We keep hearing from market gardeners and smallholders with compact tractors. They plough first, then spend days breaking the ploughed ground down before they can sow. I'd like us to make them a tractor-mounted rotary tiller that turns ploughed soil into a level seedbed in one pass. Plan on 400 a year.

The tractors give up to 26 kW at a 540 rpm PTO with the usual 1 3/8 inch six-spline shaft. The owner supplies the driveshaft and its overload clutch. The linkage is Category I to ISO 730. The lower links have 35 mm wide balls for 22 mm pins, and owners set them anywhere from 680 to 740 mm apart. The top link has a 44 mm ball for a 19 mm pin, about 460 mm above the lower ones. The smaller tractors can't lift much, so keep it under 300 kg, and no wider than 1.85 m overall for gates and sheds.

It should work at least 1.25 m wide, with no hard strip left down the middle. 50 mm deep is enough on ploughed ground, but they want shallower settings too. With the PTO at 540 the rotor should turn somewhere between 190 and 240 rpm. Expect wet soil, stones, and weeds and twine that wind round anything that turns. Cover the turning input shaft on top and at both sides. And it has to stand by itself in the yard, with the blades off the ground, so that one person can hitch it up.

# The design

**What the tractor puts in**

26 kW at 540 rpm is 26,000 / (2π × 9) = 460 N m at the input. The whole of it can reach one blade that hits a stone, so I size every shaft for it. The owner's clutch slips only above that, so its highest setting has to be worked out for the handbook. The other load is lifting. With an allowance of three times the weight for a bumpy headland, 264 kg puts 264 × 9.81 × 3 / 2 = 3.9 kN on each lower link.

**Getting the power past the blades**

The drive enters at the middle and the rotor lies across the machine below it. The short way is a gear case straight down the middle. Mine would be nearly 100 mm wide, and it would leave just the hard strip that the brief rules out. So a bevel box turns the drive sideways, a cross shaft takes it to the right-hand end (seen from the tractor), and a side drive brings it down. The middle flange of blades then works the centre.

The box has to sit above the hood, and the hood above the blades. With a 201.5 mm blade radius and 36.5 mm of room under the hood, the cross shaft ends up 335 mm over the rotor. That leaves 8 mm between the hood and the box's 172 mm flange.

Two spur gears can't bridge 335 mm here: at a ratio of 1.7 the lower one would have a pitch radius of 211 mm, more than the blades. A chain would reach, but it stretches with wear and needs a tensioner inside the case. I use three gears of module 5, with 20, 40 and 34 teeth. The idler fills the distance and makes the rotor turn the same way as the cross shaft. With 15 and 22 teeth in the bevel box, the reduction is 22/15 × 34/20 = 2.49, so the rotor turns at 217 rpm.

The torque grows to 675 N m on the cross shaft and 1,147 N m on the rotor. Counting only the core under the splines:

- input shaft, 27.4 mm core: 114 MPa of shear
- cross shaft, 30.8 mm core with a 16 mm tapped hole: 127 MPa
- drive stub, 34.4 mm core: 143 MPa

That calls for 42CrMo4, induction-hardened. The gears are 16MnCr5, case-hardened. The top pair carries 675 / 0.05 = 13.5 kN on 33 mm wide teeth, under 300 MPa of root bending by the Lewis formula. The bevel pinion is worse off, with 12.9 kN on 20 mm wide teeth and about 440 MPa; that pair has to be worked out to ISO 10300.

**Rotor**

Seven flanges stand 200 mm apart on a 76.1 × 6 mm tube, which sees 27 MPa at full torque. Each carries three left and three right blades of 6 mm 42CrMo4, quenched and tempered. Each flange is turned 15 degrees from the last, so no more than two of the 42 blades enter together. At 3 km/h each blade takes a slice of 0.83 / (3.61 × 3) = 77 mm.

If one blade takes everything, its tip sees 1,147 / 0.2015 = 5.7 kN. In the plane of the flange that puts about 20 kN on the worse loaded of its two M12 bolts. They are class 10.9 with a plain shank in the joint, good for over 60 kN in shear. The blade reaches out sideways too, which adds a pull on the bolts; that is to be tested on stones. A hit at its far end twists the 64 × 6 mm shank to 3 × 5,700 × 98 / (64 × 6²) = 727 MPa. The steel yields at about 520 in shear, so the blade must be thicker or harder.

Weeds and dirt are the likely end of the rotor bearings. Each has a cassette seal with three dirt lips, behind a 178 mm cup that keeps twine off the seal. The drive-side bearing locates the rotor. The idle one can slide 1.5 mm each way in its hub and takes up the length. With the idle side plate unbolted, the rotor comes out without opening the oil-filled drive.

**Depth, and a level bed**

The side drive limits the depth. Its plate ends 136 mm under the axis, so the blades reach 65 mm below it. Longer blades would dig deeper, but they would push the hood, the box and the cross shaft up too. For 50 mm I keep the small rotor.

Two skids of 50 × 10 mm flat carry the machine. Each pivots on its front bolt, and the rear bolt picks one of five holes. Four give cuts of 22, 44, 53 and 63 mm under the sole; the fifth, for parking, sets the soles 8 mm below the blades.

A hinged board levels the soil behind. Fixed, it would dam up clods, so two sprung struts let it rise 18 degrees. A loose sleeve inside each long spring ends the stroke before the coils close. A short spring above cushions the drop. Higher holes in the lugs hang the board higher, and one nearer the arms' pivot hangs it 8 degrees lower for shallow cuts.

**Hanging it on the tractor**

Welded lower ears would suit one link spacing only. I set a 50 × 5 mm square tube on its corner as the front beam and clamp the clevises to it with bent vee jaws. They slide when slack, and the vees stop them turning. A clevis load of 3.9 kN between rib and end plate bends the beam to about 40 MPa. The ears stand 50 mm apart for the 35 mm ball.

Two bent 6 mm mast plates rise from the ribs and close to a 52 mm gap for the top link. With the weight taken at the rotor axis, 345 mm behind the lower pins, the top link sees up to 7 kN in the lower hole. Doublers give each side 12 mm of plate at the pin. The same ribs carry the gearbox tubes in bolted straps.

**Making 400 a year**

Most of the frame is laser-cut plate, bent on the brake and welded in jigs. That asks for stock thicknesses, holes clear of the bends and room for the torch. The rotor and the cross tube are faced and bored after welding, because the heat pulls their bearing and register faces.

The gearbox housing and rotor hubs are sand-cast in ductile iron, with draft and with stock on the seats. The side cover is drawn from 2.5 mm DC01 with round corners; a folded box would need a long oil-tight weld. The cross shaft, at 768 mm, is too long for our lathe, so its ends are milled and tapped, and a screw and washer hold each gear. Bearings, seals, circlips, shims, linchpins, the stand's lock pin, plugs and fasteners are bought.

Assembly starts with the welded frame. The bevel box is built up with its two tubes and strapped in. The drive plate follows with its hub and stub, then the bladed rotor, then the idle side. Gears and cover close the drive. Mast, board, struts, skids and stand go on last, then oil and a test run.

**Against the brief**

- Working width: met, 1,388 mm. Neighbouring blades leave 12 mm unswept between them; that the soil breaks across it is to be tested.
- Depth: met, 63 mm under the sole in the deepest hole, with three shallower cuts. In that hole the drive plate runs only 2 mm above the level of the soles, so on soft ground I'd use the 53 mm one. It can't go much deeper, so this is no machine for unploughed ground. At the 44 mm setting the cover guard's lower edge hangs 4 mm below the sole and will score the soil, so it must come up by that much.
- Rotor speed: met, 217 rpm.
- Overall width: met, 1,655 mm over skid and cover guard.
- Mass: met, 264 kg summed over the pieces. The 36 kg left under the limit must cover the oil, the missing guard rail and any thickening of the blades.
- Linkage: met. The clevises slide over the whole 680 to 740 mm, and the upper top-link hole is 458 mm above the lower pins. The 19 mm top-link pin isn't supplied; it has to come with the tractor.
- PTO shaft: met, 34.85 mm with six splines.
- Full power: shaft stresses are as above, without bending by the overhung gears or the splines' notches. Fatigue has to be worked out with both, and life is to be tested. I estimate that a 50 mm cross shaft would tilt 6 to 7 arc minutes in its taper bearings at full torque, and about 4 in normal work, which is at their limit. So the shaft is 60 mm between its bearings, which cuts the tilt at full torque to 7 × (50/60)⁴ = 3.4 arc minutes. The short 50 mm necks for the seal and the bearing's cage add less than a tenth to that. Up to 3.7 against about 4 is too close for an estimate, so the tilt has to be calculated. The thicker shaft weighs 4 kg more and runs in a 70 × 3 mm tube. The support tube on the other side is the same, so one strap and one saddle fit both, and both ribs dip to clear the tubes by 4 mm.
- Input cover: met on top and at both sides. The shield runs 95 mm past the shaft's tip, and its sides end 40 mm below the shaft's axis. Sides that ended 13 mm below it would leave the lowest 4 mm of the shaft in view.
- Front of the rotor: missed. The model has no guard rail across it yet, and that must be settled before sale. One has to be carried ahead of the blades by the end plates, with its height and distance worked out to ISO 4254-5.
- Wet soil, stones, weeds and twine: to be tested in the field, once the blades are thicker or harder.
- Level bed: to be tested. With the strut arms in the lowest of the four outer lug holes, the board's lip hangs about 9 mm above the soles at the 44 mm setting and about 30 mm at the 22 mm one. A 22 mm cut would have to swell to 52 mm to reach it. So for these two cuts the arms are bolted in the hole nearer their pivot. That hangs the board 8 degrees lower, and its lip, 433 mm from the hinge, drops 433 × (sin 61.3° − sin 53.2°) = 33 mm, to about 3 mm under the soles at the 22 mm setting. The struts and springs stay as they are, and the board can still rise 19 degrees. The end cheeks stop about 10 mm above the lip; tips 14 mm below it would dig in first. In the top lug hole the board lifts only 14 degrees more.
- Parking: on firm ground, on the two skids and a pinned stand. The machine leans about a degree forward onto the stand, which leaves the blades about 6 mm clear. That it can't tip isn't shown: the skids touch only 58 mm behind the rotor axis and the one stand is at the right, so the centre of mass has to be worked out. Hitching up alone is to be tried.
- Clamps: the jaws and tube straps close on a gap, so their bolts may only be tightened until the feet begin to spring. The assembly sheet must tell the fitter so, and the handbook must tell the owner, who slackens the jaws to suit the tractor's links.

design.py (build123d, millimetres) builds the pieces and their assembly, and ends with product, the parts list, where each made piece names the folder of its shop programs. Its other words: bodies: what moves as one, the first standing still; joins: how the copies of a body hold; joints: a tree, each at 0 in the pose drawn; stops: copies that meet at the end of a range; loops: pins that close a linkage; couples: gears, screws, belts and cables; springs: their two ends; order: each copy with the way it comes from, and how far; show: about six seconds of the product at work; stands: false if it is held, hung or bolted down; comes_out: pulls right out; bends: pressed aside as the other moves; digs: goes into the ground; yearly: how many are made in a year; spec: the ratings, loads, sizes and flows of such a product. Part 1 of 3:

FILE: design.py
from math import acos, atan2, cos, degrees, dist, hypot, pi, radians, sin, tan

from build123d import *


# Points (y, z) are measured from the rotor's axis; the tractor is toward -y.
ROTOR_Z = 201.5  # the rotor's axis over the lowest blade
HALF = 745  # from the middle to either side plate
CLEAR = {8: 9, 10: 11, 12: 13.5, 16: 17.5}  # clearance holes
BEND_R = {1.5: 3, 3: 4, 4: 5, 6: 8, 8: 10}  # inside radius for each thickness

# Frame
END_T, END_FRONT, END_LOW, END_TOP = 8, -266, 147, 248
INSIDE = HALF - END_T
HOOD_T = 3
HOOD = [(-170, 206), (-118, 239.5), (148, 239.5), (156, 207)]
HOOD_BRACE = [(85, 238), (153.6, 210.5)]  # a strip closes the hood's rear corner to a box under the strut lugs
BEAM, BEAM_WALL, BEAM_R, BEAM_AT = 50, 5, 10, (-232, 197)
RIB_X, RIB_T, RIB_FRONT, RIB_TOP = 235, 10, -278, 301
RIB_BOLT_Z = 277
MAST_BOLTS = [(y, RIB_BOLT_Z) for y in (-255, -180, -105)]
SADDLE_BOLTS = [(y, RIB_BOLT_Z) for y in (-42, 42)]
FRAME_BOLTS = [(-172, 233), (-178, 166), (180, 232)]
DRIVE_T, IDLE_T, PLATE_Y, PLATE_SHOULDER, PLATE_KNEE = 8, 6, 200, 268, -25
DRIVE_FACE, IDLE_FACE = HALF + DRIVE_T, HALF + IDLE_T

# Mast and hitch, ISO 730 Category I
MAST_T, MAST_GAP, MAST_SLOPE, MAST_KNEE, MAST_FOOT, MAST_TOP = 6, 52, 40, 306, 252, 682
MAST_LOW_Y, MAST_HIGH_Y = (-283, -86), (-372, -206)
MAST_LEG = (RIB_X - MAST_T - MAST_GAP / 2) / sin(radians(MAST_SLOPE))
MAST_PLANE = Plane((RIB_X - MAST_T, 0, MAST_KNEE), (0, 1, 0), (cos(radians(MAST_SLOPE)), 0, sin(radians(MAST_SLOPE))))
TOP_PIN_HOLE, TOP_PINS, TOP_BUSH_AT = 19.5, [(-347, 577), (-347, 655)], (-258, 611)
BRACE_T, BRACE_BOLTS = 4, [(-220, 277), (-206, 231)]  # y, and up the mast's leg
HITCH_X, HITCH_REACH, HITCH_PIN, HITCH_PIN_L, LINCH_AT = 373, 113, 22, 122, 106
JAW_T, JAW_W, JAW_H, JAW_GAP, JAW_BOLT = 8, 100, 150, 16, 56
EAR_T, EAR_GAP, EAR_R, EAR_BUSH_D, EAR_BUSH_L = 12, 50, 32, 36, 16
PIN_HEAD, HANDLE_WIRE, HANDLE_R, HANDLE_STRAIGHT, HANDLE_GAP = 18, 8, 19, 50, 9

# Gears, splines and shaft ends
MODULE, BACKLASH, PRESSURE = 5, 0.4, 20
TOP_TEETH, IDLER_TEETH, ROTOR_TEETH = 20, 40, 34
IDLER_Z = MODULE * (IDLER_TEETH + ROTOR_TEETH) / 2
CROSS_Z = IDLER_Z + MODULE * (IDLER_TEETH + TOP_TEETH) / 2
GEAR_X, GEAR_W = 770, 33
NUT_X = GEAR_X + GEAR_W
BEVEL_MODULE, BEVEL_BACKLASH, PINION_TEETH, CROWN_TEETH = 5.5, 0.4, 15, 22
PINION_FRONT, PINION_BACK, CROWN_FRONT, CROWN_BACK = 42, 66, 33, 60  # from the gearbox's centre
SPLINE, ROTOR_SPLINE = (38, 32.2, 15.4), (42, 36.2, 17.2)  # outside, the hub's bore, and from the axis to a gap's floor
SPLINES, SPLINE_W, SPLINE_ENTRY = 6, 8, 4.5
PTO_D, PTO_W, PTO_FLOOR, PTO_TIP, PTO_END = 34.85, 8.55, 13.7, -195, -110  # ISO 500 type 1, 1 3/8 inch, six splines
PTO_GROOVE_Y, PTO_GROOVE_D, PTO_GROOVE_R = PTO_TIP + 38, 29.4, 6.8
CROSS_D, SEAL_TRACK, SEAL_TRACK_X = 60, 49.9, 100
END_WASHER_D, END_WASHER_T, END_SCREW, END_SCREW_L, END_SCREW_HEAD, END_HOLE = 54, 10, 16, 40, 34, 38
THREAD, PITCH, RELIEF_D, RELIEF_W = 30, 1.5, 27.6, 3
CASTLE_H, CASTLE_D, SPLIT_D, SPLIT_AT = 24, 42, 6.3, 18.5
B6207, B6307, B6309 = (35, 72, 17), (35, 80, 21), (45, 100, 25)  # bore, outside, width
B30207, B30208, B30306 = (35, 72, 18.25, 17, 15), (40, 80, 19.75, 18, 16), (30, 72, 20.75, 19, 16)  # and widths of cone and cup
RING_FIT, CUP_FIT = 0.02, 0.04  # interference of pressed bearing rings (m6, M7), and of taper cups on their own (P7)
CIRCLIPS = {72: (2.5, 75, 2.65), 80: (2.5, 83.5, 2.65), 100: (3, 103.5, 3.15)}  # DIN 472: thickness, groove, its width
INPUT_SEAL, CROSS_SEAL, DRIVE_SEAL, IDLE_SEAL = (35, 72, 10), (50, 72, 8), (65, 85, 16), (50, 75, 15)
LEAD, LEAD_L = 1, 2  # lead-ins for bearings and seals

# Gearbox and its tubes
BOX_PAD, BOX_FACE, BOX_NOSE, BOX_TOP, BOX_FILLER_X, FILLER_DEPTH = -73, 78, 102, 84, -40, 28
BOX_FLANGE_D, BOX_BOLT_R, BOX_MOUTH, BOX_SQUARE, NOSE_BOLT, TAP_DEPTH = 172, 75, 129, 104, 40, 18
BOX_WALL_Y = PINION_BACK + 2  # the inside of the box
DRAIN_Z, DRAIN_DEPTH, DIPSTICK_L = -58, 46, 110  # the drain at the back of the box, and the dipstick in its filler
SHIM = 1  # packs that set the bevel gears' mesh and the shafts' end play
BOX_BEARING_Y = PINION_BACK + B30306[2]
BOX_CLIP_Y = BOX_BEARING_Y + SHIM
TUBE_D, TUBE_WALL, SOCKET, PIPE_PLAY = 70, 3, 8, 0.8
FLANGE_T, SQUARE_BOLT = 8, 36.5
NECK_L, END_HUB_L = 44, 40
STRAP_T, STRAP_W, STRAP_R, STRAP_GAP, STRAP_HALF, STRAP_BOLT, SADDLE_T = 6, 35, 10, 12, 75, 61, 6
SHIELD_T, SHIELD_L, SHIELD = 1.5, 188, [(106, -40), (106, 46), (67, 114)]
SUPPORT_T, SHIELD_BOLT = 4, (-22, 22)  # from the nose and the input shaft

# Rotor
ROTOR_D, ROTOR_WALL, ROTOR_HALF, ROTOR_END_T, ROTOR_END_D, ROTOR_BOLT_R = 76.1, 6, 677, 11, 160, 62.5
PILOT_D, PILOT_L = 50, 10  # each stub's spigot in the rotor's end
FLANGES, FLANGE_PITCH, FLANGE_D, FLANGE_TWIST, FLANGE_PHASE = 7, 200, 186, 15, -11
BLADES, BLADE_BOLT_R = 6, 76  # evenly spaced on each flange
BLADE_T, BLADE_R, BLADE_REACH, BLADE_TIP, BLADE_SWEEP = 6, 50, 185, 98, 47
BLADE_BACK, BLADE_EDGE, BLADE_ROOT = 26, 90, 58
BEVEL_W, BEVEL_LAND, BEVEL_FROM, BEVEL_RUN_OUT = 20, 1.2, 105, 60
SPUN_T, SPUN_R, CUP_D, CUP_H, CUP_HOLE, CAP_D, CAP_H = 2, 5, 178, 53, PILOT_D + 1, 102, 30
STUB_X = ROTOR_HALF + ROTOR_END_T + SPUN_T
STUB_T, BEARING_X, HUB_X = 17, 728, 710
HUB_D, HUB_T, HUB_BOLT_R, HUB_SPIGOT, IDLE_SPIGOT = 160, 12, 68, 116, 96
HUB_NOSE = 110  # beyond the plate the drive hub leaves room for a socket on its screws
BLIND_T = 24  # flanges screwed from inside the oil have blind holes
IDLE_FLOAT = 1.5  # the idle bearing slides in its hub and takes up the rotor's length
IDLER_FLANGE_D, IDLER_FLANGE_T, IDLER_SPIGOT, IDLER_BOLT_R = 100, 14, 40, 38  # bedded on the plate with liquid gasket
PAPER, PAPER_SET = 0.5, 0.44  # gaskets, as cut and as squeezed

# Side cover
COVER_T, COVER_H, COVER_R, COVER_ROOT_R, COVER_RIM, COVER_LOW, COVER_HIGH = 2.5, 80, 9, 6, 34, -135, 459
COVER_WALL = [(99, -15), (117, 195), (82, 362)]
COVER_BOSSES, BOSS_R, BOSS_TOP_R, BOSS_H = (-8, 180, 346), 48, 34, 8
COVER_BOLTS = [(0, -125), (0, 448)] + [(s * y, z) for s in (-1, 1) for y, z in [
    (60, -109), (109, -55), (123, 28), (130, 110), (137, 200), (121, 274), (105, 348), (75, 415)]]
GASKET_T, GASKET_SET = 1.5, 1.25
PORT_X, PORT_D, PORT_L, PLUG_D, PLUG_RING = 40, 36, 14, 22, 1.5

# Board and struts
HINGE, HINGE_D, HINGE_L, KEEPER_T, KEEPER_DROP = (183, 198), 16, 750, 5, 36
KNUCKLE_D, KNUCKLE_BORE, KNUCKLE_L = 25, 17, 75
BOARD_T, BOARD_SLOPE, BOARD_LIFT, BOARD_HALF = 3, 63, 18, 726
BOARD_OUT, BOARD_KNEE, BOARD_HEEL, BOARD_TAIL = 50, 28, 342, 25  # offset from the hinge, upper bend, run, lower bend
BOARD_LIP = 40  # the lip still trails when the board hangs at rest
CHEEK_T, FLARE_AT, FLARE = 8, 130, 11
STRUT_X, LUG_T, LUG_PIVOT, LUG_R, LUG_ANGLES = 523, 8, (125, 267), 93, (9, 24, 39, 54)
LUG_LOW = (66, 3)  # radius and angle of a hole that hangs the board lower for shallow cuts
ARM_T, ARM_W, ARM_L, ARM_GAP = 6, 40, 197, 48
EYE_AT, EYE_D, EYE_BORE, EYE_L, BRACKET_T, BRACKET_L, BRACKET_BOLT, BACKING_T = (210, 86), 28, 21, 46, 6, 100, 32, 4
ROD_D, ROD_OVER, ROD_THREAD, TRUNNION_D, TRUNNION_T, TRUNNION_PIN, TRUNNION_HOLE = 12, 140, 50, 44, 18, 38, 10
STOP_D, STOP_BORE, EYE_SPACER = 16, 13, (20, 13)
SPRING_D, SPRING_WIRE, SHORT_WIRE, SHORT_SPRING, SEAT_Z, SEAT_H, SEAT_RECESS = 28, 4, 3, 96, 62, 16, 4

# Skids and stand
SKID_T, SKID_W, SKID_R, SKID_BUSH_L, SKID_LUG_T = 10, 50, 60, 26, 10
SKID = [(-224, -21), (-108, -153), (95, -153), (206, -92)]
SKID_PIVOT, SKID_LOCK = (-175, -18), (170, -18)
SKID_SETTINGS = (-12, -5, 0, 5.5, 11)  # degrees: parked with the blades clear, then cuts of 22 to 63 under the sole
SKID_RELIEF = (8, 156)  # lets the right skid rise past the cover's screws
GUARD_T, GUARD_HALF, GUARD_TOP, GUARD_X = 3, 144, -35, 848
STAND_AT, STAND_LEAN, STAND_BOLTS, STAND_PLATE_T = (-236, 97), 10, [(-180, 79), (-180, 119)], 8
LEG, LEG_WALL, LEG_TOP, LEG_LOW, LEG_STOW, FOOT, FOOT_T = 30, 3, 46, -262, 200, 50, 6
LEG_PARK = 32  # a hole that lets the foot down to the parked skids
SLEEVE, SLEEVE_WALL, SLEEVE_L, LOCK_PIN, LOCK_HOLE, BAIL_AT = 40, 4, 76, 10, 10.5, 7


def polar(r, angle, centre=(0, 0)):
    return centre[0] + r * cos(radians(angle)), centre[1] + r * sin(radians(angle))


def ring_of(r, count, start=0, centre=(0, 0)):
    return [polar(r, start + 360 * k / count, centre) for k in range(count)]


def square_of(half, z=0):
    return [(a * half, z + b * half) for a in (-1, 1) for b in (-1, 1)]


def both_sides(points):
    """Completes half an outline with its mirror image."""
    return points + [(-p[0], *p[1:]) for p in reversed(points)]


def holes(points, d):
    with Locations(*points):
        Circle(d / 2, mode=Mode.SUBTRACT)


def outline(points, radius=0):
    """A polygon with round corners; a point's third number is its own radius."""
    with BuildSketch() as s:
        Polygon(*[p[:2] for p in points], align=None)
        for x, y, *own in points:
            if r := (own or [radius])[0]:
                fillet(s.vertices().sort_by_distance((x, y, 0))[0], r)
    face = s.face()
    return face if face.normal_at().Z > 0 else -face


def strip(points, thick, radius=None):
    """The section of a bent strip, from its middle line."""
    with BuildSketch() as s:
        with BuildLine():
            FilletPolyline(*points, radius=(radius or BEND_R[thick]) + thick / 2)
        trace(line_width=thick)
    return s.sketch


def fold(plane, a, b, angle, thick):
    """Adds a bend along the edge a-b of a panel that lies to its right, and gives the next panel's plane."""
    a, b = plane.from_local_coords(a), plane.from_local_coords(b)
    edge = Plane((a + b) / 2, b - a, plane.z_dir)
    axis = Axis(edge.origin + edge.z_dir * (thick + BEND_R[thick] if angle > 0 else -BEND_R[thick]), edge.x_dir * angle)
    revolve(Face(Wire.make_polygon([a, b, b + edge.z_dir * thick, a + edge.z_dir * thick])), axis, abs(angle))
    turned = Face.make_rect(1, 1, edge).rotate(axis, abs(angle))
    return Plane(turned.center(), edge.x_dir, turned.normal_at())


def steps(z, *lengths):
    """The side of a turned piece as (r, z), from (diameter, up to z) for each length."""
    points = []
    for d, to in lengths:
        points += [(d / 2, z), (d / 2, to)]
        z = to
    return points


def chamfered(side, start=0, end=0):
    (r0, z0), (r1, z1) = side[0], side[-1]
    first = [(r0 - abs(start) * (1 if start > 0 else -1), z0), (r0, z0 + abs(start))] if start else side[:1]
    last = [(r1, z1 - abs(end)), (r1 - end, z1)] if end else side[-1:]
    return first + side[1:-1] + last


def led_in(side, lead, *stations):
    """Slopes the corners of a side at these stations; lead is positive in a bore and negative on a shaft."""
    for z in stations:
        i = min((k for k, p in enumerate(side) if abs(p[1] - z) < 1e-6), key=lambda k: lead * side[k][0])
        r = side[i][0]
        slope = [(r, z - LEAD_L), (r + lead, z)] if i and side[i - 1][0] == r else [(r + lead, z), (r, z + LEAD_L)]
        side = side[:i] + slope + side[i + 1:]
    return side


def turned(outside, inside=None):
    """Adds the solid of revolution between two sides."""
    inside = inside or [(0, outside[0][1]), (0, outside[-1][1])]
    revolve(Plane.XZ * outline(outside + inside[::-1]), Axis.Z)


def cross_hole(d, z):
    with Locations((0, 0, z)):
        Cylinder(d / 2, 100, rotation=(0, 90, 0), mode=Mode.SUBTRACT)


def split_pin_holes(z):
    """Two holes at right angles let a nut with six slots lock every 30 degrees."""
    with Locations((0, 0, z)), PolarLocations(0, 2, 0, 180):
        Cylinder(SPLIT_D / 2, 2 * THREAD, rotation=(0, 90, 0), mode=Mode.SUBTRACT)


def make_tube(d, bore, length):
    with BuildPart() as p:
        with BuildSketch():
            Circle(d / 2)
            if bore:
                Circle(bore / 2, mode=Mode.SUBTRACT)
        extrude(amount=length)
    return p.part


# ---------------------------------------------------------------- frame

KEEPER_BOLT = (HINGE[0], HINGE[1] - KEEPER_DROP)
IDLER_BOLTS = ring_of(IDLER_BOLT_R, 6)
LUG_HOLES = [polar(LUG_R, a, LUG_PIVOT) for a in LUG_ANGLES] + [polar(*LUG_LOW, LUG_PIVOT)]


def make_hood():
    with BuildPart() as p:
        with BuildSketch(Plane.YZ):
            add(strip(HOOD, HOOD_T))
        extrude(amount=INSIDE, both=True)
    return p.part


def make_hood_brace():
    with BuildPart() as p:
        with BuildSketch():
            Rectangle(2 * INSIDE, round(dist(*HOOD_BRACE)), align=(Align.CENTER, Align.MIN))
        extrude(amount=-HOOD_T)
    return p.part


def make_front_beam():
    with BuildPart() as p:
        with BuildSketch(Plane.YZ):
            RectangleRounded(BEAM, BEAM, BEAM_R)
            RectangleRounded(BEAM - 2 * BEAM_WALL, BEAM - 2 * BEAM_WALL, BEAM_R - BEAM_WALL, mode=Mode.SUBTRACT)
        extrude(amount=INSIDE, both=True)
    return p.part


def make_end_plate():
    with BuildPart() as p:
        with BuildSketch(Plane.YZ):
            add(outline([(END_FRONT, END_LOW), (-70, END_LOW, 20), (-45, 128, 20), (45, 128, 20), (70, END_LOW, 20),
                         (PLATE_Y, END_LOW), (PLATE_Y, END_TOP), (END_FRONT, END_TOP)], 10))
            holes(FRAME_BOLTS, CLEAR[12])
            holes([(y, IDLER_Z + z) for y, z in IDLER_BOLTS], CLEAR[10])
            holes([q for q in COVER_BOLTS if END_LOW < q[1] < END_TOP], 12)  # room for the tips of the cover's screws
            holes([HINGE], KNUCKLE_BORE)
            holes([KEEPER_BOLT], 8)
        extrude(amount=END_T)
    return p.part


def make_rib():
    with BuildPart() as p:
        with BuildSketch(Plane.YZ):
            add(outline([(RIB_FRONT, RIB_TOP, 10), (RIB_FRONT, 240, 10), (-256, HOOD[0][1] - 4), *HOOD[:3], (HOOD[2][0], 275, 10), (110, RIB_TOP, 30)]))
            add(strip(HOOD, HOOD_T), mode=Mode.SUBTRACT)
            with Locations(BEAM_AT):
                RectangleRounded(BEAM, BEAM, BEAM_R, rotation=45, mode=Mode.SUBTRACT)
            holes(MAST_BOLTS + SADDLE_BOLTS, CLEAR[12])
            holes([(0, CROSS_Z)], TUBE_D + 8)  # a dip under the gearbox's tube
        extrude(amount=RIB_T / 2, both=True)
    return p.part


def make_strut_lug():
    with BuildPart() as p:
        with BuildSketch(Plane.YZ):
            add(outline([(90, HOOD[2][1]), *HOOD[2:], (160, HOOD[3][1]), (160, 175, 22), (206, 175, 22), (206, 222, 30), (242, 262, 15),
                         (224, 332, 70), (158, 374, 18), (128, 292, 50), (90, 268, 5)]))
            add(strip(HOOD, HOOD_T), mode=Mode.SUBTRACT)
            holes([LUG_PIVOT] + LUG_HOLES, CLEAR[12])
            holes([HINGE], KNUCKLE_D + 0.3)
        extrude(amount=LUG_T / 2, both=True)
    return p.part


def side_plate_blank(top, bottom):
    with BuildSketch() as s:
        add(outline(both_sides([bottom, (PLATE_Y, PLATE_KNEE), (PLATE_Y, PLATE_SHOULDER), top]), 15))
        holes(FRAME_BOLTS, CLEAR[12])
        holes([SKID_PIVOT, SKID_LOCK], CLEAR[16])
        holes([HINGE], KNUCKLE_BORE)
        holes([KEEPER_BOLT], CLEAR[8])
        holes(ring_of(HUB_BOLT_R, 6), CLEAR[10])
    return s.sketch


DRIVE_BORES = [(0, HUB_SPIGOT), (IDLER_Z, IDLER_SPIGOT), (CROSS_Z, HUB_SPIGOT)]


def make_drive_plate():
    with BuildPart() as p:
        with BuildSketch(Plane.YZ):
            add(side_plate_blank((78, 464), (115, -136)))
            for z, d in DRIVE_BORES:
                holes([(0, z)], d + 0.1)
            holes(ring_of(HUB_BOLT_R, 6, 0, (0, CROSS_Z)) + [(y, IDLER_Z + z) for y, z in IDLER_BOLTS], CLEAR[10])
            holes(STAND_BOLTS, CLEAR[12])
            holes(COVER_BOLTS, 8)
        extrude(amount=DRIVE_T)
    return p.part


def make_idle_plate():
    with BuildPart() as p:
        with BuildSketch(Plane.YZ):
            add(side_plate_blank((53, 390), (118, -124)))
            holes([(0, 0)], IDLE_SPIGOT + 0.4)
            holes(square_of(SQUARE_BOLT, CROSS_Z), CLEAR[10])
        extrude(amount=IDLE_T)
    return p.part


# ---------------------------------------------------------------- mast and hitch

def make_right_mast():
    r = BEND_R[MAST_T]
    low, high = r * tan(radians(MAST_SLOPE / 2)), MAST_LEG - (r + MAST_T) * tan(radians(MAST_SLOPE / 2))
    a, b = Vector(MAST_LOW_Y[0] + r + MAST_T, low), Vector(MAST_HIGH_Y[0] + r + MAST_T, high)
    c, d = Vector(MAST_HIGH_Y[1], high), Vector(MAST_LOW_Y[1], low)
    with BuildPart() as p:
        with BuildSketch(MAST_PLANE):  # the sloping leg
            add(outline([(v.X, v.Y) for v in (a, b, c, d)]))
            holes(BRACE_BOLTS, CLEAR[8])
        extrude(amount=MAST_T)
        with BuildSketch(fold(MAST_PLANE, a + (b - a) * 0.02, b - (b - a) * 0.02, -90, MAST_T)):  # its front flange
            Trapezoid((b - a).length * 0.96, 24, 75, 45, align=(Align.CENTER, Align.MIN))
        extrude(amount=MAST_T)
        head = fold(MAST_PLANE, b, c, MAST_SLOPE, MAST_T)
        with BuildSketch(head):
            with Locations((-head.origin.Y, -head.origin.Z)):
                add(outline([(MAST_HIGH_Y[0], head.origin.Z, 8), (c.X, head.origin.Z), (-250, MAST_TOP, 22), (MAST_HIGH_Y[0], MAST_TOP, 10)]))
                with Locations(*TOP_PINS):
                    Circle(TOP_PIN_HOLE / 2, mode=Mode.SUBTRACT)
                holes([TOP_BUSH_AT], CLEAR[16])
        extrude(amount=MAST_T)
        foot = fold(MAST_PLANE, d, a, -MAST_SLOPE, MAST_T)
        half, deep = (d.X - a.X) / 2, foot.origin.Z - MAST_FOOT
        with BuildSketch(foot):
            add(outline([(-half, 0), (half, 0), (half, deep), (-half, deep, 8)]))
            holes([(foot.origin.Y - y, foot.origin.Z - z) for y, z in MAST_BOLTS], CLEAR[12])
        extrude(amount=MAST_T)
        with BuildSketch(fold(foot, (half, deep), (half, 4), -90, MAST_T)):  # the foot's front flange
            Trapezoid(deep - 4, 18, 90, 60, align=(Align.CENTER, Align.MIN))
        extrude(amount=MAST_T)
    return p.part


def make_left_mast():
    return mirror(make_right_mast(), Plane.YZ)

def make_doubler():
    half = dist(*TOP_PINS) / 2
    with BuildPart() as p:
        with BuildSketch(Plane.YZ):
            RectangleRounded(44, 2 * half + 44, 12)
            holes([(0, -half), (0, half)], TOP_PIN_HOLE)
        extrude(amount=MAST_T / 2, both=True)
    return p.part


def make_mast_brace():
    under = [MAST_PLANE.from_local_coords((0, up, -BRACE_T / 2)) for up in (212, 304)]
    with BuildPart() as p:
        with BuildSketch(Plane.XZ.offset(192)):
            add(strip(both_sides([(v.X, v.Z) for v in under]), BRACE_T))
        extrude(amount=46)
        with BuildSketch(MAST_PLANE) as bolts:
            with Locations(*BRACE_BOLTS):
                Circle(CLEAR[8] / 2)
        drilled = extrude(amount=-BRACE_T, mode=Mode.PRIVATE)
        add([drilled, drilled.mirror(Plane.YZ)], mode=Mode.SUBTRACT)
    return p.part


TOP_BUSH = chamfered(steps(0, (32, MAST_GAP)), 1, 1), steps(0, (17, MAST_GAP))
SKID_BUSH = chamfered(steps(0, (30, SKID_BUSH_L)), 1, 1), steps(0, (17, SKID_BUSH_L))

EAR_BUSH = chamfered(steps(0, (EAR_BUSH_D, EAR_BUSH_L)), 1, 1), steps(0, (HITCH_PIN + 0.5, EAR_BUSH_L))
PORT = chamfered(steps(0, (PORT_D, PORT_L)), 1, 1), steps(0, (PLUG_D, PORT_L))


def make_bush(sides):
    with BuildPart() as p:
        turned(*sides)
    return p.part


JAW_VEE = (BEAM + JAW_T) / 2 / sin(radians(45))
JAW_Y = (JAW_GAP + JAW_T) / 2
JAW = [(-JAW_Y, -JAW_H / 2), (-JAW_Y, JAW_Y - JAW_VEE), (-JAW_VEE, 0), (-JAW_Y, JAW_VEE - JAW_Y), (-JAW_Y, JAW_H / 2)]


def make_hitch_jaw():
    with BuildPart() as p:
        with BuildSketch(Plane.YZ):
            add(strip(JAW, JAW_T))
        extrude(amount=JAW_W / 2, both=True)
        fillet(p.edges().filter_by(Axis.Y).filter_by(lambda e: abs(e.center().Z) > JAW_BOLT), 8)
        with BuildSketch(Plane.XZ):
            with Locations((0, -JAW_BOLT), (0, JAW_BOLT)):
                Circle(CLEAR[16] / 2)
        extrude(amount=JAW_GAP + JAW_T, mode=Mode.SUBTRACT)
    return p.part


def make_hitch_ear():
    nose = [polar(EAR_R, a, (-HITCH_REACH, 0)) for a in (108, 180, 252)]
    with BuildPart() as p:
        with BuildSketch(Plane.YZ):
            with BuildLine():
                Polyline(nose[2], (-30, -58), (-JAW_Y, -58), *JAW[1:4], (-JAW_Y, 58), (-30, 58), nose[0])
                ThreePointArc(*nose)
            make_face()
            add(strip(JAW, JAW_T), mode=Mode.SUBTRACT)
            holes([(-HITCH_REACH, 0)], EAR_BUSH_D + 0.3)
        extrude(amount=EAR_T / 2, both=True)
    return p.part


HITCH_PIN_SIDE = chamfered(steps(-PIN_HEAD, (32, -10), (44, 0), (HITCH_PIN, HITCH_PIN_L)), 1, 3)


def make_hitch_pin():
    with BuildPart() as p:
        turned(HITCH_PIN_SIDE)
        cross_hole(10.5, LINCH_AT)
    return p.part


def make_pin_handle():
    """An oval of rod; both its ends are welded to the pin's head."""
    a, b = HANDLE_STRAIGHT / 2, 2 * HANDLE_R
    with BuildPart() as p:
        with BuildLine() as path:
            Line((HANDLE_GAP / 2, 0), (a, 0))
            TangentArc((a, 0), (a, b), tangent=(1, 0))
            Line((a, b), (-a, b))
            TangentArc((-a, b), (-a, 0), tangent=(-1, 0))
            Line((-a, 0), (-HANDLE_GAP / 2, 0))
        with BuildSketch(Plane.YZ.offset(HANDLE_GAP / 2)):
            Circle(HANDLE_WIRE / 2)
        sweep(path=path.wire())
    return p.part


# ---------------------------------------------------------------- gears and shafts

def flank(module, teeth, backlash, start):
    """Points on one side of an involute gap on +x, from `start` modules over its root to 1 past the tips."""
    pitch, slope = module * teeth / 2, radians(PRESSURE)
    base, tip = pitch * cos(slope), pitch + module + 1
    roll = lambda r: tan(acos(base / r)) - acos(base / r)
    low = max(base, pitch - (1.25 - start) * module)
    return [polar(r, degrees((pi * module / 2 + backlash) / 2 / pitch - roll(pitch) + roll(r)))
            for r in [low + (tip - low) * (k / 5) ** 1.5 for k in range(6)]]


def tooth_gap(module, teeth, backlash):
    """The gap that a hob leaves."""
    root, side = module * (teeth / 2 - 1.25), flank(module, teeth, backlash, 0.65)
    with BuildSketch() as s:
        with BuildLine():
            Line((root, 0), (root, 0.22 * module))
            Spline(*[(root + a * module, b * module) for a, b in ((0, 0.22), (0.09, 0.42), (0.25, 0.525))], side[0])
            Spline(*side)
            Line(side[-1], (side[-1][0], 0))
            mirror(about=Plane.XZ)
        make_face()
    return s.face()


def spur_teeth(teeth, z):
    with BuildSketch(Plane.XY.offset(z)) as gaps:
        with PolarLocations(0, teeth):
            add(tooth_gap(MODULE, teeth, BACKLASH))
    extrude(gaps.sketch, GEAR_W, dir=(0, 0, 1), mode=Mode.SUBTRACT)


def bevel_flank(teeth, mate):
    """One side of a bevel gear's gap, from its tip to the middle of its full-round root, laid out on the back cone. The cones' apex is the origin."""
    cone = atan2(teeth, mate)
    back = Plane((0, 0, BEVEL_MODULE * hypot(teeth, mate) / 2 / cos(cone)), (cos(cone), 0, -sin(cone)), (sin(cone), 0, cos(cone)))
    root, side = BEVEL_MODULE * (teeth / cos(cone) / 2 - 1.3), flank(BEVEL_MODULE, teeth / cos(cone), BEVEL_BACKLASH / 2, 0.5)
    with BuildLine() as line:
        down = Spline(*side[::-1]) % 1
        r = (down.Y * (side[0][0] - root) - down.X * side[0][1]) / (1 + down.Y)
        foot = (root + r + r * down.Y, -r * down.X)
        Line(side[0], foot)
        TangentArc(foot, (root, 0), tangent=down)
    return back * line.wire()


def bevel_teeth(teeth, mate, phase):
    side = bevel_flank(teeth, mate)
    tip = side.vertices().sort_by(Axis.Y)[-1]
    heel = Face(Wire([*side.edges(), *side.mirror(Plane.XZ).edges(), Edge.make_line(tip, (tip.X, -tip.Y, tip.Z))]))
    gap = loft([heel.transform_geometry(Matrix([[k, 0, 0, 0], [0, k, 0, 0], [0, 0, k, 0]])) for k in (0.55, 1.25)], ruled=True, mode=Mode.PRIVATE)
    add([gap.rotate(Axis.Z, 360 * (k + phase) / teeth) for k in range(teeth)], mode=Mode.SUBTRACT)


def bevel_tip(teeth, mate):
    """The tips at the heel, as (r, z)."""
    cone = atan2(teeth, mate)
    return BEVEL_MODULE * (teeth / 2 + cos(cone)), BEVEL_MODULE * (mate / 2 - sin(cone))


def spline_gap_width(width, floor):
    return (floor - width) / cos(radians(30))


def splines(z0, z1, width, floor):
    """Mills six gaps whose floors run from z0 to z1."""
    with BuildSketch(Plane((floor, 0, (z0 + z1) / 2), (0, 0, 1), (1, 0, 0))) as s:
        SlotOverall(abs(z1 - z0), spline_gap_width(width, floor))
    gap = extrude(s.sketch, 8, taper=-30, mode=Mode.PRIVATE)
    add([gap.rotate(Axis.Z, 360 * k / SPLINES) for k in range(SPLINES)], mode=Mode.SUBTRACT)


def spline_bore(spline):
    with BuildSketch() as s:
        Circle(spline[1] / 2)
        with PolarLocations(0, SPLINES, 30):
            Rectangle(spline[0] / 2 + 0.05, SPLINE_W + 0.1, align=(Align.MIN, Align.CENTER))
    return s.sketch


def nut_end(z):
    """The lengths of a threaded end whose castle nut bears at z."""
    return (RELIEF_D, z - 1 + RELIEF_W), (THREAD, z + CASTLE_H + 2)


def spur_sides(teeth, hub_x, hub_d, spline, entry=SPLINE_ENTRY):
    z = hub_x - GEAR_X
    return (steps(z, (hub_d, 0), (MODULE * (teeth + 2), GEAR_W)), steps(z, (spline[0] + 1, z + entry), (spline[1], GEAR_W)))


OUTER_CUP_X = HALF - 10
TOP_HUB_X, ROTOR_HUB_X = OUTER_CUP_X + B30208[2], BEARING_X + B6309[2]
TOP_GEAR = spur_sides(TOP_TEETH, TOP_HUB_X, 54, SPLINE)
ROTOR_GEAR = spur_sides(ROTOR_TEETH, ROTOR_HUB_X, 60, ROTOR_SPLINE, SPLINE_ENTRY + 1)
CLIP_T, CLIP_D, CLIP_W = CIRCLIPS[72]
IDLER_SEAT, CROSS_SEAT, BOX_SEAT = B30207[1] - CUP_FIT, B30208[1] - CUP_FIT, B6207[1] - RING_FIT
FRONT_SEAT, REAR_SEAT, CONE_SEAT, DRIVE_SEAT, IDLE_SEAT = [bearing[0] + RING_FIT for bearing in (B6207, B30306, B30208, B6309, B6307)]
IDLER_GEAR = (steps(0, (MODULE * (IDLER_TEETH + 2), GEAR_W)),
              led_in(steps(0, (IDLER_SEAT, (GEAR_W - CLIP_W) / 2), (CLIP_D, (GEAR_W + CLIP_W) / 2), (IDLER_SEAT, GEAR_W)), LEAD / 2, 0, GEAR_W))


def make_spur_gear(sides, teeth, spline=None):
    with BuildPart() as p:
        turned(*sides)
        spur_teeth(teeth, 0)
        if spline:
            extrude(spline_bore(spline), GEAR_W, both=True, mode=Mode.SUBTRACT)
    return p.part


PINION_R, PINION_Z = bevel_tip(PINION_TEETH, CROWN_TEETH)
CROWN_R, CROWN_Z = bevel_tip(CROWN_TEETH, PINION_TEETH)
PINION = ([(PINION_R * PINION_FRONT / PINION_Z, PINION_FRONT), (PINION_R, PINION_Z), (PINION_R, 64), (22, 64), (22, PINION_BACK)],
          steps(PINION_FRONT, (SPLINE[0] + 1, PINION_FRONT + SPLINE_ENTRY), (SPLINE[1], PINION_BACK)))
CROWN = ([(35, CROWN_FRONT), (CROWN_R * 0.68, CROWN_Z * 0.68), (CROWN_R, CROWN_Z), (CROWN_R, 56), (27, 56), (27, CROWN_BACK)],
         steps(CROWN_FRONT, (SPLINE[1], CROWN_BACK - SPLINE_ENTRY), (SPLINE[0] + 1, CROWN_BACK)))


def make_bevel_gear(sides, teeth, mate, phase=0):
    with BuildPart() as p:
        turned(*sides)
        bevel_teeth(teeth, mate, phase)
        extrude(spline_bore(SPLINE), 100, mode=Mode.SUBTRACT)
    return p.part


FRONT_BEARING_Y = B6207[2] - BOX_BEARING_Y
INPUT_SHAFT = chamfered(steps(PTO_TIP, (PTO_D, PTO_END + 5), (FRONT_SEAT, FRONT_BEARING_Y), (42, PINION_FRONT),
                              (SPLINE[0], PINION_BACK - 1), (REAR_SEAT, BOX_BEARING_Y - 1)), 3, 1)
INPUT_SPLINES = (PINION_FRONT, PINION_BACK + 6, SPLINE_W, SPLINE[2])
PTO_SPLINES = (PTO_END, PTO_TIP - 6, PTO_W, PTO_FLOOR)


def make_input_shaft():
    with BuildPart() as p:
        turned(INPUT_SHAFT)
        with Locations((0, 0, PTO_GROOVE_Y)):  # for the yoke's locking pin
            Torus(PTO_GROOVE_D / 2 + PTO_GROOVE_R, PTO_GROOVE_R, mode=Mode.SUBTRACT)
        splines(*PTO_SPLINES)
        splines(*INPUT_SPLINES)
    return p.part


# An end screw clamps each gear, shim pack and cone against a shoulder of the cross shaft; the outer pack sets the end play.
# The shaft is too long for the lathe, so its ends are tapped in place of threads for nuts
INNER_SHOULDER, OUTER_SHOULDER = CROWN_BACK + SHIM + B30208[3], TOP_HUB_X - B30208[3] - SHIM
CROSS_SHAFT = steps(CROWN_FRONT + 1, (SPLINE[0], CROWN_BACK + SHIM / 2), (CONE_SEAT, INNER_SHOULDER), (SEAL_TRACK, SEAL_TRACK_X),
                    (CROSS_D, OUTER_SHOULDER - 6), (SEAL_TRACK, OUTER_SHOULDER),  # 6 is room for the bearing's cage
                    (CONE_SEAT, TOP_HUB_X - 1), (SPLINE[0], NUT_X - 1))
CROSS_SHAFT = led_in(led_in(CROSS_SHAFT, -LEAD / 2, INNER_SHOULDER), -LEAD / 4, CROWN_BACK + SHIM / 2, TOP_HUB_X - 1)
CROSS_SPLINES = [(*span, SPLINE_W, SPLINE[2]) for span in ((CROWN_BACK, CROWN_FRONT - 6), (TOP_HUB_X, NUT_X + 6))]


def make_cross_shaft():
    with BuildPart() as p:
        turned(CROSS_SHAFT)
        for span in CROSS_SPLINES:
            splines(*span)
        with Locations(Plane.XY.offset(CROSS_SHAFT[-1][1]), Plane.YX.offset(-CROSS_SHAFT[0][1])):
            Hole(END_SCREW / 2, END_HOLE)
    return p.part


def make_end_washer():
    with BuildPart() as p:
        add(make_tube(END_WASHER_D, 0, END_WASHER_T))
        with Locations((0, 0, END_WASHER_T)):
            CounterSinkHole(CLEAR[END_SCREW] / 2, END_SCREW_HEAD / 2 + 1, counter_sink_angle=90)
    return p.part


IDLE_NUT_X = BEARING_X + B6307[2]


def stub_side(seal, seat, *lengths):
    """Spigot, flange, the seal's track with a lead-in for its lips, the bearing's seat, and what lies beyond."""
    shoulder = BEARING_X - STUB_X
    side = steps(-PILOT_L, (PILOT_D - 0.05, 0), (ROTOR_END_D, STUB_T), (seal[0], shoulder), seat, *lengths)
    return chamfered(led_in(led_in(side, -2 * LEAD, shoulder), -LEAD / 2, seat[1]), 1.5, 1.5)


DRIVE_STUB = stub_side(DRIVE_SEAL, (DRIVE_SEAT, ROTOR_HUB_X - 1 - STUB_X), (ROTOR_SPLINE[0], NUT_X - 1 - STUB_X), *nut_end(NUT_X - STUB_X))
IDLE_STUB = stub_side(IDLE_SEAL, (IDLE_SEAT, IDLE_NUT_X - 1 - STUB_X), *nut_end(IDLE_NUT_X - STUB_X))
STUB_SPLINES = (ROTOR_HUB_X - STUB_X, NUT_X + 7 - STUB_X, SPLINE_W, ROTOR_SPLINE[2])
ROTOR_BOLTS = ring_of(ROTOR_BOLT_R, 4, 45)


def make_stub(side, nut_x, span=None):
    with BuildPart() as p:
        turned(side)
        with Locations(*ROTOR_BOLTS):
            Hole(16 / 2)
        if span:
            splines(*span)
        split_pin_holes(nut_x - STUB_X + SPLIT_AT)
    return p.part


IDLER_CUPS = [GEAR_X + (GEAR_W + s * CLIP_T) / 2 for s in (-1, 1)]
IDLER_NUT_X = IDLER_CUPS[1] + B30207[2]
IDLER_SHIM = CLIP_T + 2 * (B30207[2] - B30207[3])  # the nut clamps both cones on this pack, which sets their end play
IDLER_PIN = chamfered(steps(0.5 - DRIVE_T, (IDLER_SPIGOT, 0), (IDLER_FLANGE_D, IDLER_FLANGE_T), (B30207[0], IDLER_NUT_X - 1 - DRIVE_FACE),
                            *nut_end(IDLER_NUT_X - DRIVE_FACE)), 1, 1.5)


def make_idler_pin():
    with BuildPart() as p:
        turned(IDLER_PIN)
        with Locations(*IDLER_BOLTS):
            Hole(10 / 2)
        split_pin_holes(IDLER_NUT_X - DRIVE_FACE + SPLIT_AT)
    return p.part


# ---------------------------------------------------------------- housings

HUB_FACE, NECK_FACE = HALF - PAPER_SET, BOX_FACE + PAPER_SET


def hub_sides(bearing, seal, spigot, face, flange, play=0, nose=None):
    """A rotor hub, from the face that bolts to the side plate: seal, bearing seat and circlip groove."""
    _, groove, wide = CIRCLIPS[bearing[1]]
    seat, clip = BEARING_X - play - face, BEARING_X + bearing[2] + play - face
    beyond = [(spigot, DRIVE_T), (nose, clip + 9)] if nose else [(spigot, clip + 9)]
    return (steps(HUB_X - face, (spigot, -flange), (HUB_D, 0), *beyond),
            led_in(steps(HUB_X - face, (seal[1], seat), (bearing[1], clip), (groove, clip + wide), (bearing[1], clip + 9)), LEAD, HUB_X - face, clip + 9))


DRIVE_HUB = hub_sides(B6309, DRIVE_SEAL, HUB_SPIGOT, HUB_FACE, BLIND_T, nose=HUB_NOSE)
IDLE_HUB = hub_sides(B6307, IDLE_SEAL, IDLE_SPIGOT, HALF, HUB_T, IDLE_FLOAT)
INNER_CUP = CROWN_BACK + SHIM + B30208[2] - NECK_FACE
TUBE_BORE = TUBE_D - 2 * TUBE_WALL
CROSS_SEAL_Z = INNER_CUP + 3 + CROSS_SEAL[2]  # 3 is room for the bearing's cage
TUBE_NECK = (steps(-14, (BOX_MOUTH - 0.1, 0), (BOX_FLANGE_D, FLANGE_T), (92, 18), (80, NECK_L)),
             led_in(steps(-14, (CROSS_SEAT, INNER_CUP), (CROSS_SEAL[1], CROSS_SEAL_Z), (CROSS_D + 3, NECK_L - SOCKET), (TUBE_D + PIPE_PLAY, NECK_L)), LEAD / 2, -14, INNER_CUP))
TUBE_HUB = (steps(-END_HUB_L, (84, -BLIND_T), (HUB_D, 0), (HUB_SPIGOT, DRIVE_T)),
            led_in(steps(-END_HUB_L, (TUBE_D + PIPE_PLAY, SOCKET - END_HUB_L), (CROSS_D + 3, -18), (70, OUTER_CUP_X - HUB_FACE), (CROSS_SEAT, DRIVE_T)), LEAD / 2, DRIVE_T))
CROSS_TUBE_X = NECK_FACE + NECK_L - SOCKET
CROSS_TUBE_L = HUB_FACE - END_HUB_L + SOCKET - CROSS_TUBE_X
SUPPORT_TUBE_L = HALF + BOX_PAD - 2 * FLANGE_T
HUB_BOLTS, BOX_BOLTS = ring_of(HUB_BOLT_R, 6), ring_of(BOX_BOLT_R, 6, 30)


def make_hub(sides, bolts=HUB_BOLTS, hole=10):
    with BuildPart() as p:
        turned(*sides)
        with BuildSketch():
            with Locations(*bolts):
                Circle(hole / 2)
        extrude(amount=TAP_DEPTH, both=True, mode=Mode.SUBTRACT)
    return p.part


HUB_GASKET, NECK_GASKET = (HUB_D, HUB_SPIGOT, HUB_BOLTS), (BOX_FLANGE_D, BOX_MOUTH, BOX_BOLTS)


def make_gasket(d, spigot, bolts):
    with BuildPart() as p:
        with BuildSketch():
            Circle(d / 2)
            holes([(0, 0)], spigot + 1)
            holes(bolts, CLEAR[10])
        extrude(amount=PAPER)
    return p.part


def housing_body(stock=0):
    """The outside of the casting, parted in the plane of its shafts."""
    half, lean = BOX_SQUARE / 2, BOX_SQUARE / 2 * tan(radians(2))
    pad = outline(both_sides([(half, -half, 12), (half + lean, 0), (half, half, 12)]))
    with BuildPart() as p:
        revolve(outline([(-66, 0), (-66, 78, 26), (50, 78, 6), (55, BOX_FLANGE_D / 2, 4), (BOX_FACE + stock, BOX_FLANGE_D / 2), (BOX_FACE + stock, 0)]), Axis.X)
        revolve(outline([(0, -80), (59, -78, 16), (59, 78, 16), (0, 80)]), Axis.Y)
        extrude(Plane.XZ * pad, BOX_NOSE + stock, both=True)
        extrude(Plane.YZ * pad, BOX_PAD - stock, dir=(1, 0, 0))
        extrude(Plane.XZ * outline(both_sides([(20, DRAIN_Z - 19, 18), (22, 0)])), BOX_NOSE + stock, dir=(0, 1, 0))  # the drain's lug
        with Locations((BOX_FILLER_X, 0, 0)):
            Cone(22, 18, BOX_TOP + stock, align=(Align.CENTER, Align.CENTER, Align.MIN))
    return p.part


def housing_core(stock=0, prints=0):
    mouth, seat = BOX_MOUTH / 2 - stock, BOX_SEAT / 2 - stock
    with BuildPart() as p:
        revolve(outline([(-63, 0), (-62, 36, 5), (-48, 44, 5), (-47, 69, 14), (44, 69, 6), (44 + 69 - mouth, mouth),
                         (BOX_FACE + prints, mouth), (BOX_FACE + prints, 0)]), Axis.X)
        revolve(outline([(0, -BOX_WALL_Y - 2), (50, -BOX_WALL_Y, 4), (50, BOX_WALL_Y, 4), (0, BOX_WALL_Y + 2)]), Axis.Y)
        Cylinder(seat, 2 * (BOX_NOSE + prints), rotation=(90, 0, 0))
        extrude(Plane.XZ * outline(both_sides([(12, DRAIN_Z - 10, 10), (14, 0)])), BOX_WALL_Y - 5, dir=(0, 1, 0))  # a gutter to the drain
    return p.part


def make_housing():
    with BuildPart() as p:
        add(housing_body())
        add(housing_core(), mode=Mode.SUBTRACT)
        with Locations(*[(0, s * (BOX_CLIP_Y + CLIP_W / 2), 0) for s in (-1, 1)]):
            Cylinder(CLIP_D / 2, CLIP_W, rotation=(90, 0, 0), mode=Mode.SUBTRACT)
        for face, points, d in [(Plane.YZ.offset(BOX_FACE), BOX_BOLTS, 10), (Plane.ZY.offset(-BOX_PAD), square_of(SQUARE_BOLT), 10),
                                (Plane.XZ.offset(BOX_NOSE), square_of(NOSE_BOLT), 8)]:
            with Locations(face), Locations(*points):
                Hole(d / 2, TAP_DEPTH)
        with Locations((BOX_FILLER_X, 0, BOX_TOP)):
            Hole(PLUG_D / 2, FILLER_DEPTH)
        with Locations(Plane.ZX.offset(BOX_NOSE)), Locations((DRAIN_Z, 0)):
            Hole(PLUG_D / 2, DRAIN_DEPTH)
        with Locations(Plane.ZX.offset(BOX_NOSE), Plane.XZ.offset(BOX_NOSE)):
            CounterSinkHole(BOX_SEAT / 2 - LEAD, BOX_SEAT / 2 + LEAD, 5, 60)
    return p.part


def make_square_flange():
    with BuildPart() as p:
        with BuildSketch(Plane.YZ):
            RectangleRounded(BOX_SQUARE, BOX_SQUARE, 10)
            holes(square_of(SQUARE_BOLT), CLEAR[10])
            holes([(0, 0)], 10)  # vents the tube for welding
        extrude(amount=FLANGE_T)
    return p.part

STRAP_CROWN, STRAP_FOOT = (TUBE_D + STRAP_T) / 2, (STRAP_GAP + STRAP_T) / 2  # of its middle line
STRAP_RISE = degrees(acos((STRAP_FOOT + STRAP_R) / (STRAP_CROWN + STRAP_R)))
STRAP_HEEL = (STRAP_CROWN + STRAP_R) * sin(radians(STRAP_RISE))


def make_tube_strap():
    with BuildPart() as p:
        with BuildSketch(Plane.YZ):
            with BuildLine():
                lug = Line((-STRAP_HALF, STRAP_FOOT), (-STRAP_HEEL, STRAP_FOOT))
                for radius, angle in [(STRAP_R, STRAP_RISE), (STRAP_CROWN, -2 * STRAP_RISE), (STRAP_R, STRAP_RISE)]:
                    lug = JernArc(lug @ 1, lug % 1, radius, angle)
                Line(lug @ 1, (STRAP_HALF, STRAP_FOOT))
            trace(line_width=STRAP_T)
        extrude(amount=STRAP_W / 2, both=True)
        with Locations((0, -STRAP_BOLT), (0, STRAP_BOLT)):
            Hole(CLEAR[12] / 2)
    return p.part


def make_saddle():
    with BuildPart() as p:
        with BuildSketch(Plane.YZ):
            add(outline(both_sides([(STRAP_HALF, RIB_BOLT_Z - CROSS_Z - 18), (STRAP_HALF, -STRAP_GAP / 2)]), 6))
            holes([(0, 0)], TUBE_D + 2)
            holes([(y, z - CROSS_Z) for y, z in SADDLE_BOLTS], CLEAR[12])
        extrude(amount=SADDLE_T / 2, both=True)
    return p.part

def make_pto_shield():
    with BuildPart() as p:
        with BuildSketch(Plane.XZ):
            add(strip(both_sides(SHIELD), SHIELD_T))
        extrude(amount=SHIELD_L)
        with Locations((0, *SHIELD_BOLT)):
            Cylinder(CLEAR[8] / 2, 300, rotation=(0, 90, 0), mode=Mode.SUBTRACT)
            Hole(CLEAR[8] / 2)  # a bolt on top keeps the shield from swinging on its two screws
    return p.part


SUPPORT_HALF, SHIELD_TOP = SHIELD[0][0] - SHIELD_T / 2, SHIELD[2][1] + SHIELD_T / 2


def make_shield_support():
    x, low, high, top = SUPPORT_HALF - SUPPORT_T - BEND_R[SUPPORT_T], -8, 44, SHIELD_TOP - SHIELD_T - SUPPORT_T - BEND_R[SUPPORT_T]
    with BuildPart() as p:
        with BuildSketch(Plane.XZ):
            add(outline(both_sides([(36, -86), (84, -62, 70), (x, low), (x, high + 14), (60, top)])))
            holes([(0, 0)], 54)
            holes(square_of(NOSE_BOLT), CLEAR[8])
        extrude(amount=SUPPORT_T)
        for a, b in [((x, high), (x, low)), ((-x, low), (-x, high)), ((-60, top), (60, top))]:
            with BuildSketch(fold(Plane.XZ, a, b, 90, SUPPORT_T)):
                Rectangle(dist(a, b), 26, align=(Align.CENTER, Align.MIN))
            extrude(amount=SUPPORT_T)
        with Locations((0, *SHIELD_BOLT)):
            Cylinder(4, 300, rotation=(0, 90, 0), mode=Mode.SUBTRACT)
            Hole(CLEAR[8] / 2)
    return p.part


def cover_outline(grow=0):
    low, waist, high = [Vector(q) for q in COVER_WALL]
    with BuildSketch() as s:
        with BuildLine():
            FilletPolyline(low, waist, high, radius=40)
            mirror(about=Plane.YZ)
            TangentArc(high, (-high.X, high.Y), tangent=high - waist)
            TangentArc(low, (-low.X, low.Y), tangent=low - waist)
        make_face()
        offset(amount=grow)
    return s.sketch


def cover_rim():
    with BuildSketch() as s:
        add(cover_outline(COVER_RIM))
        with Locations((0, (COVER_LOW + COVER_HIGH) / 2)):
            Rectangle(2 * PLATE_Y, COVER_HIGH - COVER_LOW, mode=Mode.INTERSECT)
        holes(COVER_BOLTS, CLEAR[8])
    return s.sketch


def cover_form(inset):
    """What lies under the cover's outside (inset 0) or under its inside (inset COVER_T)."""
    floor, top = COVER_T - inset, COVER_H - inset
    shift = inset * tan(atan2(BOSS_H, BOSS_R - BOSS_TOP_R) / 2)
    with BuildPart() as p:
        extrude(Plane.XY.offset(floor) * cover_outline(COVER_RIM + 20), 20, dir=(0, 0, -1))
        extrude(Plane.XY.offset(floor) * cover_outline(-inset), top - floor, dir=(0, 0, 1))
        fillet(p.edges().group_by(Axis.Z)[-1], COVER_R - inset)
        fillet(p.faces().filter_by(Plane.XY).sort_by(Axis.Z)[1].inner_wires()[0].edges(), COVER_ROOT_R + inset)
        for z in COVER_BOSSES:
            boss = outline([(0, top - 1), (BOSS_R + 6, top - 1), (BOSS_R + 6, top), (BOSS_R - shift, top, 6 + inset),
                            (BOSS_TOP_R - shift, top + BOSS_H, 8.5 - inset), (0, top + BOSS_H)])
            add(revolve(Plane.XZ * boss, Axis.Z, mode=Mode.PRIVATE).moved(Pos(0, z)))
    return p.part


def cover_port(point):
    """The plane on the cover's wall nearest to a point, looking out."""
    wall = cover_outline().wire()
    spot = wall.closest_points(Vertex(*point, 0))[0]
    return Plane(spot + (0, 0, PORT_X), (0, 0, 1), Vector(point) - spot)


PORTS = [cover_port((-55, 440)), cover_port((-130, 58)), cover_port((-55, -110))]  # filler, level and drain


def make_side_cover():
    with BuildPart() as p:
        add(cover_form(0))
        add(cover_form(COVER_T), mode=Mode.SUBTRACT)
        extrude(cover_rim(), 2 * COVER_H, dir=(0, 0, 1), mode=Mode.INTERSECT)
        with Locations(*PORTS):
            Cylinder(PORT_D / 2 + 0.2, 20, mode=Mode.SUBTRACT)
    return p.part


def make_cover_gasket():
    with BuildPart() as p:
        with BuildSketch():
            add(cover_rim())
            add(cover_outline(COVER_ROOT_R), mode=Mode.SUBTRACT)
        extrude(amount=GASKET_T)
    return p.part


# ---------------------------------------------------------------- rotor

BLADE_HOLES = [polar(BLADE_BOLT_R, BLADE_SWEEP + s * 90 / BLADES) for s in (-1, 1)]


def make_blade_flange():
    with BuildPart() as p:
        with BuildSketch(Plane.YZ):
            Circle(FLANGE_D / 2)
            holes([(0, 0)], ROTOR_D + 0.3)
            holes(ring_of(BLADE_BOLT_R, 2 * BLADES, 90 / BLADES), 12.5)
        extrude(amount=FLANGE_T / 2, both=True)
    return p.part


def make_rotor_end(thick=ROTOR_END_T):
    with BuildPart() as p:
        with BuildSketch():
            Circle(ROTOR_END_D / 2)
            holes(ROTOR_BOLTS, 16.5)
            holes([(0, 0)], PILOT_D)
        extrude(amount=thick)
    return p.part


def blade_edge():
    """The outer face at the foot of the bevel, from past the tip to where the wheel runs out."""
    with BuildLine() as line:
        FilletPolyline((-BLADE_TIP - 5, BLADE_REACH), (BLADE_T, BLADE_REACH), (BLADE_T, BEVEL_FROM), radius=BLADE_R + BLADE_T)
        JernArc((BLADE_T, BEVEL_FROM), (0, -1), BEVEL_RUN_OUT, 30)
    return line.wire()


def make_left_blade(bevelled=True):
    """The shank lies on x = 0 and runs along y; the edge at +z leads."""
    root, mid = BLADE_ROOT / cos(radians(BLADE_SWEEP)), BLADE_REACH - BLADE_T / 2
    heel = root - 70 * tan(radians(BLADE_SWEEP))
    with BuildPart() as p:
        with BuildSketch(Plane.XY.offset(BLADE_BACK)):
            add(strip([(BLADE_T / 2, 0), (BLADE_T / 2, mid), (-BLADE_TIP, mid)], BLADE_T, BLADE_R))
        extrude(amount=BLADE_EDGE - BLADE_BACK)
        with BuildSketch(Plane.YZ):
            add(outline([(0, 0), (root, 0), (heel, 70, 5), (heel + 25, 95), (0, 95)]))
            with Locations(*BLADE_HOLES):
                Circle(12.5 / 2)
        extrude(amount=BLADE_T, mode=Mode.SUBTRACT)
        if bevelled:
            with BuildSketch(Plane((-BLADE_TIP - 5, BLADE_REACH, BLADE_EDGE - BEVEL_W), (0, 1, 0), (1, 0, 0))):
                Polygon((0, 0), (2, 0), (2, 1.1 * BEVEL_W), (1.1 * (BEVEL_LAND - BLADE_T), 1.1 * BEVEL_W), align=None)
            sweep(path=blade_edge(), mode=Mode.SUBTRACT)
    return p.part


def make_right_blade(bevelled=True):
    return mirror(make_left_blade(bevelled), Plane.YZ)


WEED_CUP = [(CUP_HOLE / 2, SPUN_T / 2), ((CUP_D - SPUN_T) / 2, SPUN_T / 2), ((CUP_D - SPUN_T) / 2, CUP_H)]
HUB_CAP = [(0, SPUN_T / 2), ((CAP_D - SPUN_T) / 2, SPUN_T / 2), ((CAP_D - SPUN_T) / 2, CAP_H - SPUN_T / 2), (HUB_D / 2, CAP_H - SPUN_T / 2)]


def make_spun(line, bolts, hole):
    with BuildPart() as p:
        with BuildSketch(Plane.XZ):
            add(strip(line, SPUN_T, SPUN_R))
        revolve(axis=Axis.Z)
        with Locations(*bolts):
            Hole(hole / 2)
    return p.part


# ---------------------------------------------------------------- board and struts
# The board's own y runs down its main panel from the hinge, and its z stands out of that panel.

KNEE_Y = (BOARD_OUT * cos(radians(BOARD_KNEE)) - KNUCKLE_D / 2) / sin(radians(BOARD_KNEE))
BRACKET_BOLTS = [(0, -BRACKET_BOLT), (0, BRACKET_BOLT)]
